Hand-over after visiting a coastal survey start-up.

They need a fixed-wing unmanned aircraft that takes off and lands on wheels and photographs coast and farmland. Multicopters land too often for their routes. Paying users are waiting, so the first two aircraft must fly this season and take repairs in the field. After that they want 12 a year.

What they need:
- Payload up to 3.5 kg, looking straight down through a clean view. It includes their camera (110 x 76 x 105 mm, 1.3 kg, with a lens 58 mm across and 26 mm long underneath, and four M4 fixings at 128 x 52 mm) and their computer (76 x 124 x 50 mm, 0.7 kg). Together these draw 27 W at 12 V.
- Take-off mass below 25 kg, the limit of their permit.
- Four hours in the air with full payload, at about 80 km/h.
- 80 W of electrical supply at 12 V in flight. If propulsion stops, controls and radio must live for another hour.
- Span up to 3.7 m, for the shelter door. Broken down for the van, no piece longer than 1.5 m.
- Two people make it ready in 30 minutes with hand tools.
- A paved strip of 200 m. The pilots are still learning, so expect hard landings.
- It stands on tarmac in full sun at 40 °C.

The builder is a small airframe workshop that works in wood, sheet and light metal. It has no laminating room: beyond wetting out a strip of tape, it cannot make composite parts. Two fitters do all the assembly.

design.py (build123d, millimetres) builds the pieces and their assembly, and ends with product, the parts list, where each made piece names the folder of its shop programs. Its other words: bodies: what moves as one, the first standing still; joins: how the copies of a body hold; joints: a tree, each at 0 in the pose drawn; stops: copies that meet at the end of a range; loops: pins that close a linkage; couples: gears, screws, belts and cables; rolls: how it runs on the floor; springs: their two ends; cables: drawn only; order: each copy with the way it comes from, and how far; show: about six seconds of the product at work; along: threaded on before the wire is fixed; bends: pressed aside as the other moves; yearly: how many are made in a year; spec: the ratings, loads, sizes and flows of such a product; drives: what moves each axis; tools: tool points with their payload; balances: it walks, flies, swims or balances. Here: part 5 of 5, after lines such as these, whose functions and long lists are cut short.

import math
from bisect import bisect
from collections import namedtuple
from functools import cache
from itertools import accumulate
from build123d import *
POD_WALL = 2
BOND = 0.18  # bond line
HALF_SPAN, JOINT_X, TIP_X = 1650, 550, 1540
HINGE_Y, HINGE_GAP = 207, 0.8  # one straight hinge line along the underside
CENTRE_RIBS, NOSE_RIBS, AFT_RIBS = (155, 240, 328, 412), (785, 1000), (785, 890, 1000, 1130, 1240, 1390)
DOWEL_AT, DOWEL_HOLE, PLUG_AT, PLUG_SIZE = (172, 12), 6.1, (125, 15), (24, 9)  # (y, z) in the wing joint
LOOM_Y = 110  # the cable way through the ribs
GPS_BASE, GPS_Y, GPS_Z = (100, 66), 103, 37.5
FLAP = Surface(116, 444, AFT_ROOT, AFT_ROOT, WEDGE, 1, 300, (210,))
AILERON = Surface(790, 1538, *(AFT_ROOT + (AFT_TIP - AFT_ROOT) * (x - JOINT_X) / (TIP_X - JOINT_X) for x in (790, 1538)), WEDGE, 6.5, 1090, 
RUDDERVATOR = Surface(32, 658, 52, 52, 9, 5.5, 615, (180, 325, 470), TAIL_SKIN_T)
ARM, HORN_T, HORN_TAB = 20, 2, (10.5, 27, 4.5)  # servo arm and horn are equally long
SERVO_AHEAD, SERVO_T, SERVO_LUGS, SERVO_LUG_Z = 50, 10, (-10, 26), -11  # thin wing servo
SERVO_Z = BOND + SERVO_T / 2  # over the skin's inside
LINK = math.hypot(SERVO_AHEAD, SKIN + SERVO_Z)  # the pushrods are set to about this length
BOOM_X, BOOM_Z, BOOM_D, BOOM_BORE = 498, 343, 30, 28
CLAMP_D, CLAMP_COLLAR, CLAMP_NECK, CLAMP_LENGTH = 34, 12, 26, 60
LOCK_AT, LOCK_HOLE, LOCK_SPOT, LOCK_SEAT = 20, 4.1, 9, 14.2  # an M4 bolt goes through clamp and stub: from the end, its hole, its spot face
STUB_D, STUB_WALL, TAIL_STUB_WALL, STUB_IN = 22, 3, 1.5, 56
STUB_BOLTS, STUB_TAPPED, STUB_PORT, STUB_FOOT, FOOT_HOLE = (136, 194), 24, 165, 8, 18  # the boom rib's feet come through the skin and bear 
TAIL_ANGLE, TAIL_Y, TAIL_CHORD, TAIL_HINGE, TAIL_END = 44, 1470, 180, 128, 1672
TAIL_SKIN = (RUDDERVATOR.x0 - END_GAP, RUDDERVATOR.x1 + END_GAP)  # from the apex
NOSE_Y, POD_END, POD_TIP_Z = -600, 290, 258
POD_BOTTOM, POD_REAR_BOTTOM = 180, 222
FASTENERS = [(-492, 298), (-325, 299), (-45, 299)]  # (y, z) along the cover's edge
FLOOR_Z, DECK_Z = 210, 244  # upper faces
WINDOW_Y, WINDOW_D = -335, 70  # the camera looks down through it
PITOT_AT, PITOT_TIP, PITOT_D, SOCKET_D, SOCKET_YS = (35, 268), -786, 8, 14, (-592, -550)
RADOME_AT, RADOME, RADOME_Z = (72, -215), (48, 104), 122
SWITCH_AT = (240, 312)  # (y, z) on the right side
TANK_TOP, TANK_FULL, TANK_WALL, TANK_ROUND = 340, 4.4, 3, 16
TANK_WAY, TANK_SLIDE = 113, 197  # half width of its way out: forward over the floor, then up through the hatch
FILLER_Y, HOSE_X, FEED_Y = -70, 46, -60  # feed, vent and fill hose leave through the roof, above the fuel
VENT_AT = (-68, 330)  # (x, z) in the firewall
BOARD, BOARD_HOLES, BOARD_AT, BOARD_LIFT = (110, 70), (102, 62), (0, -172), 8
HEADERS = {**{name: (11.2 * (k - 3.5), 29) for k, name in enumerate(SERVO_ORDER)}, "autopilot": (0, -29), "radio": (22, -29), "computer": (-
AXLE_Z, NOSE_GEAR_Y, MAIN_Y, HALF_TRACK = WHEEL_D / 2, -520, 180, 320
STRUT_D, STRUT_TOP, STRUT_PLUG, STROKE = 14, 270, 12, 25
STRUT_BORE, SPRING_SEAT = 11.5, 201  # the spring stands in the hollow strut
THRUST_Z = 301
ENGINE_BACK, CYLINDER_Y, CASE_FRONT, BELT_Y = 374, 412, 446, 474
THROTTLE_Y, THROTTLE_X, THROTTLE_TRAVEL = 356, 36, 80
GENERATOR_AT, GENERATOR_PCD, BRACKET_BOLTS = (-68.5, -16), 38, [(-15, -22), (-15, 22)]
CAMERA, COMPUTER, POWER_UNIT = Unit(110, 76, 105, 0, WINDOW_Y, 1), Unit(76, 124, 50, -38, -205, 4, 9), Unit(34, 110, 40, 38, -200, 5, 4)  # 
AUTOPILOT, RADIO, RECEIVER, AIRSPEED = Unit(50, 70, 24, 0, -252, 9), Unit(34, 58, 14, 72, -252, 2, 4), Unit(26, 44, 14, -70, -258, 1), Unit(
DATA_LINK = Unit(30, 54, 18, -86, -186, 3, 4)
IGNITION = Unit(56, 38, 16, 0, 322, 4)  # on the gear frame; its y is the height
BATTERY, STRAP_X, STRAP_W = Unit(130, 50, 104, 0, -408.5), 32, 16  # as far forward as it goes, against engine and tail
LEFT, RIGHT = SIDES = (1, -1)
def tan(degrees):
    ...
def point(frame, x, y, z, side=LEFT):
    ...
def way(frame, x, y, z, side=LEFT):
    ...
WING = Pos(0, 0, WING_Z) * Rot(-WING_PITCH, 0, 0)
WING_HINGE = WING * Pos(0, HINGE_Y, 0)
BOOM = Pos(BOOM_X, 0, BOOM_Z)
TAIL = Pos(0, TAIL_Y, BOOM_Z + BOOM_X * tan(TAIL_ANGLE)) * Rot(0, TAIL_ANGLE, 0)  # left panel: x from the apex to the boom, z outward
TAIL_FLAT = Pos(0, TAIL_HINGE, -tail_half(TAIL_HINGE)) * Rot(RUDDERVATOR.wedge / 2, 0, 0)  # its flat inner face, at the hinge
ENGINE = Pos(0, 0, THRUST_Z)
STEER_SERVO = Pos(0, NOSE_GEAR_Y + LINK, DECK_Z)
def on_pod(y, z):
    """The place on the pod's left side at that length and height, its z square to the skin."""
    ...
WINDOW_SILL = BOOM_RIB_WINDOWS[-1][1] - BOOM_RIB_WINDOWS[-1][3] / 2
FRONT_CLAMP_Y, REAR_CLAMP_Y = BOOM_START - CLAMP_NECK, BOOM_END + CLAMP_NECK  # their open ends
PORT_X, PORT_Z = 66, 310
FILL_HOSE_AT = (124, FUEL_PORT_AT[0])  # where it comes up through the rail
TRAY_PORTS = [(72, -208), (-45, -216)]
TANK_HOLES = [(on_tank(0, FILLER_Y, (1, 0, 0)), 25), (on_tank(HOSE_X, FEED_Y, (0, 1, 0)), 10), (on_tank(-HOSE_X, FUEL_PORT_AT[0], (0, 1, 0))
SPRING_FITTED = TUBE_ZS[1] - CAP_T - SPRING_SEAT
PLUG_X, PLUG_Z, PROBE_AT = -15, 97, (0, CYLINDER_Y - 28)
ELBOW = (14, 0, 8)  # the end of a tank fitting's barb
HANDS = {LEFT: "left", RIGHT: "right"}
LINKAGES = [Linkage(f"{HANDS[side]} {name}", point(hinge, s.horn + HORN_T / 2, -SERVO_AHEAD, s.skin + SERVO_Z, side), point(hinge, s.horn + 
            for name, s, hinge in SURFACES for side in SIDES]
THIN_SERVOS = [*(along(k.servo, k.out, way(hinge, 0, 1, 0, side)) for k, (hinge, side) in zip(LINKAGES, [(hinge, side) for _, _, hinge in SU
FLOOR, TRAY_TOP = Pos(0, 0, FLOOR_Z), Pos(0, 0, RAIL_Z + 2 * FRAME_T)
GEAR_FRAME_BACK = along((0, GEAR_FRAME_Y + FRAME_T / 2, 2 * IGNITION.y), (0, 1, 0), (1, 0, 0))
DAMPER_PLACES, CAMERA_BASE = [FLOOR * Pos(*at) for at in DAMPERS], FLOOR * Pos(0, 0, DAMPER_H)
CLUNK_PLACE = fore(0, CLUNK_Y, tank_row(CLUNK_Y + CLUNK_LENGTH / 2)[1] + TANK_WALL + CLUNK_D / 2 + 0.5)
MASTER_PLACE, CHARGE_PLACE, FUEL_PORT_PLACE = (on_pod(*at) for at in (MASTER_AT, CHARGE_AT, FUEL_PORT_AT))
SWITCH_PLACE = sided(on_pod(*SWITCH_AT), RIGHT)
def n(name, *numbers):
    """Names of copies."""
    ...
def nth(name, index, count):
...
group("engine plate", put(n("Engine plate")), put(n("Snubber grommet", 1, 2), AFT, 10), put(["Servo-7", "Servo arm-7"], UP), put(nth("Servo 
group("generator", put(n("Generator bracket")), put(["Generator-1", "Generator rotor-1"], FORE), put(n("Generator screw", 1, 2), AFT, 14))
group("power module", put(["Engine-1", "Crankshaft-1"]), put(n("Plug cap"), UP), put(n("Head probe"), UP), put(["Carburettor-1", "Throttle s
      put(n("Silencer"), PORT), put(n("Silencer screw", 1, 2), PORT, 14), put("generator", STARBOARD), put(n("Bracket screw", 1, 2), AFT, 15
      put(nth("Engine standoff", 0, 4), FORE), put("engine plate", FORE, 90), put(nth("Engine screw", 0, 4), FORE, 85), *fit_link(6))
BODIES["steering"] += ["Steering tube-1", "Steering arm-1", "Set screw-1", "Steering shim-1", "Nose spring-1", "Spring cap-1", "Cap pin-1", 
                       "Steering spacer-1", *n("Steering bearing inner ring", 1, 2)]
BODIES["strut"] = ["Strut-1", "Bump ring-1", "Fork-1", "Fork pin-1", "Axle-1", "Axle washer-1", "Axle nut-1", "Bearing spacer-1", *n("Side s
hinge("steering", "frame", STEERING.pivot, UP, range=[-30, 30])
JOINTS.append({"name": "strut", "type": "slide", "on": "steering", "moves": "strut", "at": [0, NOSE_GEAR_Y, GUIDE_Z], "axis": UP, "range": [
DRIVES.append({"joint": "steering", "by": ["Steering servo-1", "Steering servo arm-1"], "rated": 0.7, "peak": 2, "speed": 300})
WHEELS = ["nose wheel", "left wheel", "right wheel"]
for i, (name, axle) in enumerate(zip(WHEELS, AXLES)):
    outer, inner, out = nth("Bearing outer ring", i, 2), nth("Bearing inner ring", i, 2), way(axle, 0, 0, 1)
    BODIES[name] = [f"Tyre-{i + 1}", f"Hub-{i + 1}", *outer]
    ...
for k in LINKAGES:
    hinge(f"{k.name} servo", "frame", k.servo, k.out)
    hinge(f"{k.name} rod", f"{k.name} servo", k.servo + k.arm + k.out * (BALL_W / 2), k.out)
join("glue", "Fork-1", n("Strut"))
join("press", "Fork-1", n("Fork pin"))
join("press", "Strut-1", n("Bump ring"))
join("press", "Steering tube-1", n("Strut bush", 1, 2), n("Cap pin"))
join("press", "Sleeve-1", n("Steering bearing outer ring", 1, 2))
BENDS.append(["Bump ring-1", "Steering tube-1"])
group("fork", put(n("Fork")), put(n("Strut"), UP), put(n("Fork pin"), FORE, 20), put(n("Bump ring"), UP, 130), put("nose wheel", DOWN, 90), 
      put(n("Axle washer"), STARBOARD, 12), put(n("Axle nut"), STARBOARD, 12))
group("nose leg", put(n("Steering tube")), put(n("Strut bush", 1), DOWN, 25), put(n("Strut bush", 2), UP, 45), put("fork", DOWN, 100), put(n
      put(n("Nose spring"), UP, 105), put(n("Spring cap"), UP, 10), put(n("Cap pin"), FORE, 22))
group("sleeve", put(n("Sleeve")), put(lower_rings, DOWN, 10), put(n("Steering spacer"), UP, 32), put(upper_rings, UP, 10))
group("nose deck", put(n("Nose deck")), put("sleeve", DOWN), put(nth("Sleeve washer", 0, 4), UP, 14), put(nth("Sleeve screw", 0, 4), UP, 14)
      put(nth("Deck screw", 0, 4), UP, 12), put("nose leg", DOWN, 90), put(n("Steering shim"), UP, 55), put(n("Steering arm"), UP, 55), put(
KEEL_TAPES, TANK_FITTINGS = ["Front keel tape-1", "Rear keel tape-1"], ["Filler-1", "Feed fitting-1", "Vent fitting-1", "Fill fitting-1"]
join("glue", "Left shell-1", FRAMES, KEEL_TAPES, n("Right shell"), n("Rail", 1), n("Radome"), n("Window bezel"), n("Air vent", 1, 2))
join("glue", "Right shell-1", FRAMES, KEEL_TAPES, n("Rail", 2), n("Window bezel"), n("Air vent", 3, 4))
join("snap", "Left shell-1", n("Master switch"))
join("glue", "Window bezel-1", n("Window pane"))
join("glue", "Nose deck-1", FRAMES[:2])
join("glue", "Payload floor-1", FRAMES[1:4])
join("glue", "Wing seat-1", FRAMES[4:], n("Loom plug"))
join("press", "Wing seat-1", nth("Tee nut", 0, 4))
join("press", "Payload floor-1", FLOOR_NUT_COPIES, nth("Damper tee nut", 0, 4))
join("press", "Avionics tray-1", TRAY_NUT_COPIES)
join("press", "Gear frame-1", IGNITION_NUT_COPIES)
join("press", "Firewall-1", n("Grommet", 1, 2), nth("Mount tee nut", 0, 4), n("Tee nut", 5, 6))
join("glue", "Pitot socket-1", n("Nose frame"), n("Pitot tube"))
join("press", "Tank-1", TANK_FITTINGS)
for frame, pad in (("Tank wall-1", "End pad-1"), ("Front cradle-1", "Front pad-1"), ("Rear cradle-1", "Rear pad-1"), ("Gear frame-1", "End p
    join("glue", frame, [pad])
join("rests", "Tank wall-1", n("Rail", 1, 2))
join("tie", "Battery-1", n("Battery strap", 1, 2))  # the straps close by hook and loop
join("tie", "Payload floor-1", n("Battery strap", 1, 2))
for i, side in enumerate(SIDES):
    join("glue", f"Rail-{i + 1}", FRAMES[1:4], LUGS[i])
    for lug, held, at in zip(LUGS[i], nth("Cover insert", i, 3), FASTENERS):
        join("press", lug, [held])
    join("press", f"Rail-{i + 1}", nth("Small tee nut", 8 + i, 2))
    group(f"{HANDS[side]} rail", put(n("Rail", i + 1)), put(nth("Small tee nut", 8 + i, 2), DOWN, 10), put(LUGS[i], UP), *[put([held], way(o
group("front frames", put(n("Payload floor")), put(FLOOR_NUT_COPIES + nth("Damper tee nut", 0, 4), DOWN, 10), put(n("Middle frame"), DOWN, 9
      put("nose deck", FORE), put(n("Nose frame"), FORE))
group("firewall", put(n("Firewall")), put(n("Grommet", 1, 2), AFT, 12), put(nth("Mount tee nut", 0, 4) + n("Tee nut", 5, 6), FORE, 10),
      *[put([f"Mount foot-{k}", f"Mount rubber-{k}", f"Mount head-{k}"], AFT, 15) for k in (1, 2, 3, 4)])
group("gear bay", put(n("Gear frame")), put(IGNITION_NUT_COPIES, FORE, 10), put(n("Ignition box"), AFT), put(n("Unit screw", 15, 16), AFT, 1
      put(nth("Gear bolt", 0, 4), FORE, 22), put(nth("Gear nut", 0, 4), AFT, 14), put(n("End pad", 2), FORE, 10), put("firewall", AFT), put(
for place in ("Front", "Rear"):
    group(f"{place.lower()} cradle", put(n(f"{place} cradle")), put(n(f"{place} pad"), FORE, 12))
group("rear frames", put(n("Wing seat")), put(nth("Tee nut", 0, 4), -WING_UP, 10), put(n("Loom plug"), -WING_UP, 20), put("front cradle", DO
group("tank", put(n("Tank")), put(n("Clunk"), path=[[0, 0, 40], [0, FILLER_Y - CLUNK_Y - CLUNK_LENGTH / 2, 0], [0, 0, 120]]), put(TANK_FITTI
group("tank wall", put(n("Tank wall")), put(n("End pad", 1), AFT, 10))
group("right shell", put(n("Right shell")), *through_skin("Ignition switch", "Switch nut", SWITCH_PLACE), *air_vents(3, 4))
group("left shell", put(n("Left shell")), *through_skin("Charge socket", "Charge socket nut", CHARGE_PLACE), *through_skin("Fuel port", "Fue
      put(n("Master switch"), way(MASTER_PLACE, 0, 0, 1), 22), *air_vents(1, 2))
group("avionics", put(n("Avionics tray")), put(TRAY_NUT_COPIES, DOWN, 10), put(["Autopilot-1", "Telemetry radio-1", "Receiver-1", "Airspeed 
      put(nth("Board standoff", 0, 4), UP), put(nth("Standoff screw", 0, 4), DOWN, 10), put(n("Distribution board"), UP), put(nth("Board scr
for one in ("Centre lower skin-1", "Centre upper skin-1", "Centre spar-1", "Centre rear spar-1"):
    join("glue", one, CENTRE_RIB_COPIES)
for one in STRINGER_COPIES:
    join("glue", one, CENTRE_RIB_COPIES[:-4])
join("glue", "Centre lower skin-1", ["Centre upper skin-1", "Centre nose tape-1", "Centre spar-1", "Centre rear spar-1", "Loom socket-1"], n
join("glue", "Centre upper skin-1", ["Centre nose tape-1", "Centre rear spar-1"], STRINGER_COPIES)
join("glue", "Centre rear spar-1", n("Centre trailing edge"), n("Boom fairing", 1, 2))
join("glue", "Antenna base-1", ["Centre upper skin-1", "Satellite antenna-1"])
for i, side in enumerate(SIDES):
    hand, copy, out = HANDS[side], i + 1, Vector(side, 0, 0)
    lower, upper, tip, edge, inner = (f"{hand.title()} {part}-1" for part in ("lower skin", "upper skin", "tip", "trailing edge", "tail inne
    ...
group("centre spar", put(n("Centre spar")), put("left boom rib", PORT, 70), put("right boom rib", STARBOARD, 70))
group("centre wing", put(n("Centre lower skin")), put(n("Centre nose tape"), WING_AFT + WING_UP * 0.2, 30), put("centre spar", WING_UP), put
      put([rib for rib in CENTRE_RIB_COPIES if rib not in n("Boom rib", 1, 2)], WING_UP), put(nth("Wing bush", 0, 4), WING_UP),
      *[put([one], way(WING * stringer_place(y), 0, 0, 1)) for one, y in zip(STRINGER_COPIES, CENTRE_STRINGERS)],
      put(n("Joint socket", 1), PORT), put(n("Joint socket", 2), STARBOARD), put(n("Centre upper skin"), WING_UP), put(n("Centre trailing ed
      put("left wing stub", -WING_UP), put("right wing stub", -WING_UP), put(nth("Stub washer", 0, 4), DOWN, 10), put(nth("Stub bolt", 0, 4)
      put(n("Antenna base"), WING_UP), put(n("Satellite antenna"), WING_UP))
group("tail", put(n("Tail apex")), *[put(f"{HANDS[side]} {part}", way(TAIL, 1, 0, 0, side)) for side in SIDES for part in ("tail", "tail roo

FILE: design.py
ORDER += [
    put("right shell"), put(KEEL_TAPES, UP, 30), put("right rail", PORT, 150), put("rear frames", PORT, 250), put("front frames", PORT, 290), put("left rail", UP, 100), put("left shell", PORT, 150),
    put(n("Window bezel"), UP, 180), put(n("Window pane"), UP, 180),
    put(n("Pitot socket"), FORE, 50), put(n("Pitot tube"), FORE, 55), put(n("Link antenna"), DOWN), put(n("Antenna nut"), UP, 15), put(n("Radome"), DOWN, 80),
    put(n("Left leg"), PORT, 120), put(n("Right leg"), STARBOARD, 120), put(nth("Leg screw", 0, 8), UP, 100),
    put("left wheel axle", PORT), put(n("Axle washer", 2), STARBOARD, 14), put(n("Axle nut", 2), STARBOARD, 14), put("right wheel axle", STARBOARD), put(n("Axle washer", 3), PORT, 14), put(n("Axle nut", 3), PORT, 14),
    put("power module", AFT), put(nth("Mount nut", 0, 4), AFT, 12),
    *[put(n(name, k + 1), path=[[0, back, 0], [side * 90, 0, 0]]) for name, back in (("Snubber", 27), ("Snubber screw", 37)) for k, side in enumerate((RIGHT, LEFT))],
    put("tank", path=[[0, -TANK_SLIDE, 0], [0, 0, 170]]), put("tank wall", UP, 170),
    *[put([f"Damper foot-{k}", f"Damper rubber-{k}", f"Damper head-{k}"], UP, 15) for k in (1, 2, 3, 4)],
    put(["Battery-1", "Camera-1", "Payload computer-1", "Power unit-1"], UP, 180), put(n("Battery strap", 1, 2), in_place="tied"), put(nth("Damper nut", 0, 4), UP, 12), put(nth("Unit screw", 0, 4), UP, 100),
    put("avionics", UP, 100), put(nth("Tray screw", 0, 4), UP, 20),
    put("centre wing", WING_UP, 60), put(nth("Wing bolt", 0, 4), WING_UP, 45),
    put("left boom", AFT, 70), put("right boom", AFT, 70), put("tail", AFT, 70),
    put(n("Lock bolt", 1, 3), PORT, 40), put(n("Lock nut", 1, 3), STARBOARD, 10), put(n("Lock bolt", 2, 4), STARBOARD, 40), put(n("Lock nut", 2, 4), PORT, 10),
    put(n("Wing joiner", 1), PORT, 140), put(n("Wing joiner", 2), STARBOARD, 140), put(n("Joiner bolt", 1, 3), WING_UP, 30),
    put("left wing", PORT, 140), put("right wing", STARBOARD, 140), put(n("Joiner bolt", 2, 4), WING_UP, 30),
    put(n("Propeller"), AFT, 45), put(n("Propeller washer"), AFT), put(n("Propeller nut"), AFT, 20),
    put(n("Cover"), UP, 110), *[put([screw], way(on_pod(*at), 0, 0, 1, side), 12) for i, side in enumerate(SIDES) for screw, at in zip(nth("Cover screw", i, 3), FASTENERS)],
]



def cable(d, finish, *corners):
    """A run through its corners, each rounded to three diameters."""
    corners = [Vector(corner) for corner in corners]
    legs = [b - a for a, b in zip(corners, corners[1:])]
    stops = [(corners[0], legs[0])]
    for corner, before, after in zip(corners[1:], legs, legs[1:]):
        back = max(3.05 * d * tan(before.get_angle(after) / 2), d)
        stops += [(corner - before.normalized() * back, before), (corner + after.normalized() * back, after)]
    return {"d": d, "finish": finish, "through": [["frame", xyz(at), xyz(heading.normalized())] for at, heading in [*stops, (corners[-1], legs[-1])]]}


def port(frame, box, k, rise):
    """The floor of a box's k-th socket, and the corner over its lid."""
    x, y = box.x + (k - (box.ports - 1) / 2) * box.length / (box.ports + 0.4), box.y + box.width / 2 - 6
    return [point(frame, x, y, box.height + z) for z in (-3.5, rise)]


def header(name, rise):
    """A socket on the board, and the corner over it."""
    return [point(TRAY_TOP, BOARD_AT[0] + HEADERS[name][0], BOARD_AT[1] + HEADERS[name][1], BOARD_LIFT + z) for z in (1.6, rise)]


def trail(frame, side, *corners):
    return [point(frame, *corner, side) for corner in corners]


LEAD, BLACK, RED, GREY, YELLOW = 2.5, "black rubber", "#a81e1e plastic", "#8b8d90 plastic", "#d9b520 plastic"
OVER_TANK, BEHIND_TRAY = TANK_TOP + 3, -130
LOOM_TAIL, LOOM_TOP = trail(WING, LEFT, (0, LOOM_Y - 34, -12), (0, LOOM_Y - 16, -12)), 17
SERVO_END = (HORN_T / 2 - 34, 8 - SERVO_AHEAD, SERVO_Z + 1)  # where a thin servo's lead is plugged in, from the horn and the skin's inside


def to_servo(hinge, s, side, *ahead):
    x, y, z = SERVO_END
    return trail(hinge * Pos(s.horn, 0, s.skin), side, *ahead, (x - 18, y, z), (x, y, z))


def over_tank(x, lift, *ys):
    """A lane over the tank's roof, through the slot in its wall."""
    return [(x, y, OVER_TANK + lift) for y in ys]

def barb(index, beyond):
    """The end of a tank fitting's elbow, and a corner beyond it."""
    return [point(TANK_HOLES[index][0], ELBOW[0] + more, *ELBOW[1:]) for more in (0, beyond)]


# Rails: the generator (80 W) feeds the power unit, which holds the 12 V bus at up to 6.6 A and charges the 11.1 V battery; the battery carries the bus, up to 10 A, when the engine stands.
#   The master switch lies between power unit and board and cuts every load and drive; the charge socket feeds the power unit on the ground.
#   12 V bus, through the board's fuses: autopilot 0.25 A (its own 5 V feeds receiver, satellite receiver and airspeed sensor), telemetry radio 0.35 A, data link 0.7 A, computer and camera 2.3 A, ignition 0.5 A.
#   6 V left, a 5 A converter on the board: left flap, aileron and ruddervator, steering; 1.2 A each at stall, and each behind its own 1.5 A resetting fuse. 6 V right, a second one: right flap, aileron and ruddervator, throttle.
# Each servo has its driver and encoder inside and takes its pulse from the autopilot, through the board and a three-core lead; those in wing and tail pass the loom plug, the ailerons' also the joint plugs, and the tail's a plug at each end of the boom.
# The ignition is fed through the switch on the pod and a relay on the board that the autopilot holds shut: either one stops the engine. The Hall sensor goes to the ignition.
# The autopilot reads the ignition's speed output, the head probe and the power unit's bus voltage, and gives the computer time, position and the camera's trigger.
CABLES = [
    cable(5, RED, (58, BATTERY.y + BATTERY.width / 2, 230), (76, -372, 262), (74, -300, 262), (62, -250, 262), (62, -200, 267), *port(FLOOR, POWER_UNIT, 4, 17)[::-1]),
    cable(4, RED, *port(FLOOR, POWER_UNIT, 1, 13), (60, -176, 263), (86, -200, 258), (86, -300, 250), point(MASTER_PLACE, 0, 0, -32), point(MASTER_PLACE, 0, 0, -18)),
    cable(4, RED, point(MASTER_PLACE, 0, 5, -18), point(MASTER_PLACE, 0, 5, -32), (92, -300, 256), (92, -170, 262), (50, BEHIND_TRAY, 263), (48, BEHIND_TRAY, 318), *header("supply", 28)[::-1]),
    cable(3, RED, point(CHARGE_PLACE, 0, 0, -16), point(CHARGE_PLACE, 0, 0, -24), (80, -360, 268), (80, -300, 268), (66, -190, 268), *port(FLOOR, POWER_UNIT, 3, 11)[::-1]),
    cable(4, BLACK, point(ENGINE, GENERATOR_AT[0] - 8, CASE_FRONT - 38, GENERATOR_AT[1] + 8), (-76, 360, 293), (-68, 325, PORT_Z - 5), (-68, 270, PORT_Z - 5), *over_tank(-33, 0, 228, 170, BEHIND_TRAY - 2),
          (36, BEHIND_TRAY, 290), (40, BEHIND_TRAY, 263), *port(FLOOR, POWER_UNIT, 0, 13)[::-1]),
    cable(2, GREY, *port(FLOOR, POWER_UNIT, 2, 20), (64, TRAY_PORTS[0][1], 270), (64, TRAY_PORTS[0][1], 316), *port(TRAY_TOP, AUTOPILOT, 6, 14)[::-1]),
    cable(3.5, GREY, *header("autopilot", 34), *port(TRAY_TOP, AUTOPILOT, 3, 18)[::-1]),
    cable(LEAD, RED, *header("radio", 24), *port(TRAY_TOP, RADIO, 1, 18)[::-1]),
    cable(LEAD, RED, *header("data link", 22), *port(TRAY_TOP, DATA_LINK, 2, 12)[::-1]),
    cable(3, RED, *header("computer", 21), (-41, -216, 311), (-41, -216, 272), *port(FLOOR, COMPUTER, 2, 12)[::-1]),
    cable(3, GREY, *port(FLOOR, COMPUTER, 1, 10), (-50, -216, 270), (-50, -216, 321), *port(TRAY_TOP, DATA_LINK, 1, 21)[::-1]),
    cable(2, GREY, *port(FLOOR, COMPUTER, 3, 8), (-35.5, -216, 268), (-35.5, -216, 316), *port(TRAY_TOP, AUTOPILOT, 2, 12)[::-1]),
    cable(3, BLACK, *port(FLOOR, COMPUTER, 0, 10), (-66, -308, 270), (-66, -303, 338), *port(CAMERA_BASE, CAMERA, 0, 13)[::-1]),
    cable(3, BLACK, (*RADOME_AT, FLOOR_Z + 7), (*RADOME_AT, 250), (*TRAY_PORTS[0], 272), (*TRAY_PORTS[0], 331), *port(TRAY_TOP, DATA_LINK, 0, 31)[::-1]),
    cable(2, GREY, *port(TRAY_TOP, AUTOPILOT, 0, 9), *port(TRAY_TOP, RECEIVER, 0, 19)[::-1]),
    cable(2, GREY, *port(TRAY_TOP, AUTOPILOT, 8, 9), *port(TRAY_TOP, RADIO, 0, 19)[::-1]),
    cable(2, GREY, *port(TRAY_TOP, AUTOPILOT, 7, 18), *port(TRAY_TOP, AIRSPEED, 0, 32)[::-1]),
    cable(4, "clear", (PITOT_AT[0], SOCKET_YS[1] + 4, PITOT_AT[1]), (PITOT_AT[0], -528, PITOT_AT[1]), (76, -448, 287), (104, -270, 306), *port(TRAY_TOP, AIRSPEED, 1, 14)[::-1]),
    cable(LEAD, BLACK, *header("steering", 20), (15, BEHIND_TRAY, 310), (15, BEHIND_TRAY, 273), (-70, -138, 273), (-88, -170, 262), (-84, -340, 244), (-72, -400, 236), (-69, -436, 232), (-60, -452, 226),
          (-10, -452, 226), (44, -452, 226), (44, NOSE_GEAR_Y + LINK, 227), point(STEER_SERVO, 30.3, 0, -17)),

    # To the engine
    cable(LEAD, BLACK, *header("throttle", 56), *over_tank(-33, 5, -134, 100), *over_tank(-39, 1, 160, 226), (-61.5, 270, PORT_Z - 3), (-61.5, 325, PORT_Z - 3), (-58, 348, THRUST_Z - LINK), (THROTTLE_X - 34, 348, THRUST_Z - LINK)),
    cable(LEAD, RED, *header("switch", 44), *over_tank(-28, 0, -134, 216), (-58, SWITCH_AT[0], SWITCH_AT[1] + 4), point(SWITCH_PLACE, 0, 0, -POD_WALL - 10.6)),
    cable(LEAD, RED, *header("ignition", 46), *over_tank(33, 0, -134, 236), *port(GEAR_FRAME_BACK, IGNITION, 1, 18)[::-1]),
    cable(2, GREY, *port(TRAY_TOP, AUTOPILOT, 5, 26), *over_tank(28, 0, -134, 230), *port(GEAR_FRAME_BACK, IGNITION, 2, 10)[::-1]),
    cable(6, BLACK, *port(GEAR_FRAME_BACK, IGNITION, 0, 22), (-PORT_X, 262, PORT_Z + 4), (-PORT_X, 345, PORT_Z + 4), (-72, CYLINDER_Y - 6, 345), (-72, CYLINDER_Y, 404), point(ENGINE, PLUG_X - 24, CYLINDER_Y, PLUG_Z + 9.6)),
    cable(2, BLACK, point(ENGINE, 19, CASE_FRONT + 9, 8), (35, CASE_FRONT + 9, 309), (35, 385, 309), (63, 350, PORT_Z + 4), (63, 268, PORT_Z + 4), *port(GEAR_FRAME_BACK, IGNITION, 3, 20)[::-1]),
    cable(2, GREY, point(ENGINE, *PROBE_AT, 115), point(ENGINE, *PROBE_AT, 122), (4, 366, 423), (20, 350, 348), (67, 335, PORT_Z + 5), (67, 270, PORT_Z + 5), *over_tank(33, 4, 226, -134), *port(TRAY_TOP, AUTOPILOT, 4, 30)[::-1]),

    # Fuel: from the port to the tank, and from the clunk to the carburettor. The vent ends in the open under the firewall
    cable(5, YELLOW, point(FUEL_PORT_PLACE, 0, 16, -7), (*FILL_HOSE_AT, 268), (*FILL_HOSE_AT, 292), (102, FILL_HOSE_AT[1], 340), *barb(3, 14)[::-1]),
    cable(4, YELLOW, point(TANK_HOLES[1][0], 0, 0, -8), (HOSE_X, FEED_Y, 290), (10, 60, 228), point(CLUNK_PLACE, 0, 0, 30), CLUNK_PLACE.position),
    cable(5, YELLOW, *barb(1, 20), *over_tank(HOSE_X, 1, 20, 226), (PORT_X, 268, PORT_Z - 4), (PORT_X, 328, PORT_Z - 4), (90, 350, 335), (80, THROTTLE_Y + 8, 368), (0, THROTTLE_Y + 8, 368), point(ENGINE, 0, THROTTLE_Y + 8, 24)),
    cable(4, YELLOW, *barb(2, 20), *over_tank(-HOSE_X, 1, 20, 226), (VENT_AT[0], 266, VENT_AT[1]), (VENT_AT[0], POD_END + 14, VENT_AT[1]), (-84, POD_END + 14, 308), (-84, POD_END + 14, POD_REAR_BOTTOM)),

    # To wing and tail
    cable(2, GREY, *port(TRAY_TOP, AUTOPILOT, 1, 32), *over_tank(-20, 0, -134, 20), *LOOM_TAIL),
    cable(2, GREY, *trail(WING, LEFT, (0, LOOM_Y - 3, 9), (0, LOOM_Y - 3, 16), (0, GPS_Y, 28), (0, GPS_Y, GPS_Z))),
]
for side in SIDES:
    for k, kind in enumerate(("flap", "aileron", "ruddervator")):
        CABLES.append(cable(LEAD, BLACK, *header(f"{HANDS[side]} {kind}", 58), *over_tank(side * (20 + 4 * k), 5, -132, 30), *LOOM_TAIL))
    flap, aileron, tail = (trail(WING, side, (4, LOOM_Y + y, 9), (4, LOOM_Y + y, LOOM_TOP), (CENTRE_RIBS[0] + 12, LOOM_Y + y, LOOM_TOP)) for y in (4, 0, -4))
    CABLES += [
        cable(LEAD, BLACK, *flap, *trail(WING, side, (CENTRE_RIBS[1] - 40, HINGE_Y + SERVO_END[1], 10)), *to_servo(WING_HINGE, FLAP, side)),
        cable(LEAD, BLACK, *aileron, *trail(WING, side, (CENTRE_RIBS[3] + 12, LOOM_Y, LOOM_TOP), (BOOM_X + 12, LOOM_Y + 4, LOOM_TOP), (JOINT_X - 24, *PLUG_AT), (JOINT_X - 14 - BOND, *PLUG_AT))),
        cable(LEAD, BLACK, *trail(WING, side, (JOINT_X + 12 + BOND, *PLUG_AT), (740, LOOM_Y + 8, 14.5), (AFT_RIBS[2] + 14, LOOM_Y + 8, 14)), *to_servo(WING_HINGE, AILERON, side)),
        cable(LEAD, BLACK, *tail, *trail(WING, side, (CENTRE_RIBS[3] + 10, LOOM_Y - 4, LOOM_TOP), *((x, STUB_PORT, WINDOW_SILL + 7) for x in (460, BOOM_X))),
              *trail(BOOM, side, (0, STUB_PORT, -2), (5, STUB_BOLTS[1] - 8, 0), (5, STUB_BOLTS[1] + 20, 0), (0, FRONT_CLAMP_Y, 5), (0, FRONT_CLAMP_Y + LOCK_AT + 8, 5), (0, FRONT_CLAMP_Y + STUB_IN - 12, 0))),
        cable(LEAD, BLACK, *trail(BOOM, side, (0, FRONT_CLAMP_Y + CLAMP_LENGTH + 8, 0), (0, REAR_CLAMP_Y - CLAMP_LENGTH - 8, 0))),
        cable(LEAD, BLACK, *trail(BOOM, side, (0, REAR_CLAMP_Y - STUB_IN + 12, 0), (0, REAR_CLAMP_Y - LOCK_AT - 8, 5), (0, REAR_CLAMP_Y, 5), (0, REAR_CLAMP_Y + 30, 0), (0, TAIL_Y + 62, 0)),
              *trail(TAIL, side, (TAIL_SKIN[1] + 4, 62, 0), (TAIL_SKIN[1] - 20, 52, 1.5), (RUDDERVATOR.horn - 51, 52, 1.5)), *to_servo(TAIL * TAIL_FLAT, RUDDERVATOR, side)),
    ]

SURFACE_CHECK = {"left aileron": 20, "right aileron": -20, "left ruddervator": 25, "right ruddervator": -25, "steering": 30}

product = {
    "name": "Fixed-wing drone",
    "yearly": 12,
    "pieces": PIECES,
    "bodies": BODIES,
    "joins": JOINS,
    "joints": JOINTS,
    "loops": LOOPS,
    "stops": [{"joint": "strut", "at": at, "between": ["Guide screw-1", "Strut-1"]} for at in (0, STROKE)],
    "couples": [{"follows": "generator", "drive": "propeller", "between": ["Generator rotor-1", "Crankshaft-1"], "belt": "Belt-1"}],
    "springs": [{"copy": "Nose spring-1", "from": ["steering", [0, NOSE_GEAR_Y, SPRING_SEAT + SPRING_FITTED]], "to": ["strut", [0, NOSE_GEAR_Y, SPRING_SEAT]]}],
    "bends": BENDS,
    "rolls": {"along": FORE, "wheels": [[name, f"Tyre-{i + 1}"] for i, name in enumerate(WHEELS)]},
    "drives": DRIVES,
    "tools": [{"on": "Payload floor-1", "at": [0, WINDOW_Y, FLOOR_Z + 30], "payload_kg": 3.5}],  # the bay's rating, toward which camera and computer count; payload and fuel are traded within the take-off mass
    "balances": True,  # it flies
    "cables": CABLES,
    "order": ORDER,
    "show": [
        {"move": {**SURFACE_CHECK, "propeller": 360}, "seconds": 1},
        {"move": {**{name: -angle for name, angle in SURFACE_CHECK.items()}, "propeller": 720}, "seconds": 1.2},
        {"move": {**dict.fromkeys(SURFACE_CHECK, 0), "left flap": 40, "right flap": 40, "throttle": 20, "propeller": 1260}, "seconds": 1.2},
        {"move": {"left flap": 15, "right flap": 15, "throttle": THROTTLE_TRAVEL, "propeller": 2520, "roll": 400}, "seconds": 1.3},
        {"move": {"left ruddervator": -20, "right ruddervator": -20, "propeller": 4680, "roll": 1400}, "seconds": 1.3},
    ],
    # The mass is an estimate, with camera and computer and without fuel; the take-off mass is 21.5 kg at most. It balances only with payload and battery in the nose.
    "spec": {"grams": 16000, "size": [2 * HALF_SPAN, None, None], "volts": 12, "watts": 80,
             "flows": [{"of": "petrol", "bar": 0, "in": xyz(barb(3, -1)[1]), "out": xyz(barb(1, -1)[1]), "bore": 2}]},  # from the fill elbow to the feed elbow; hoses join them to the fuel port and the carburettor's pump
}
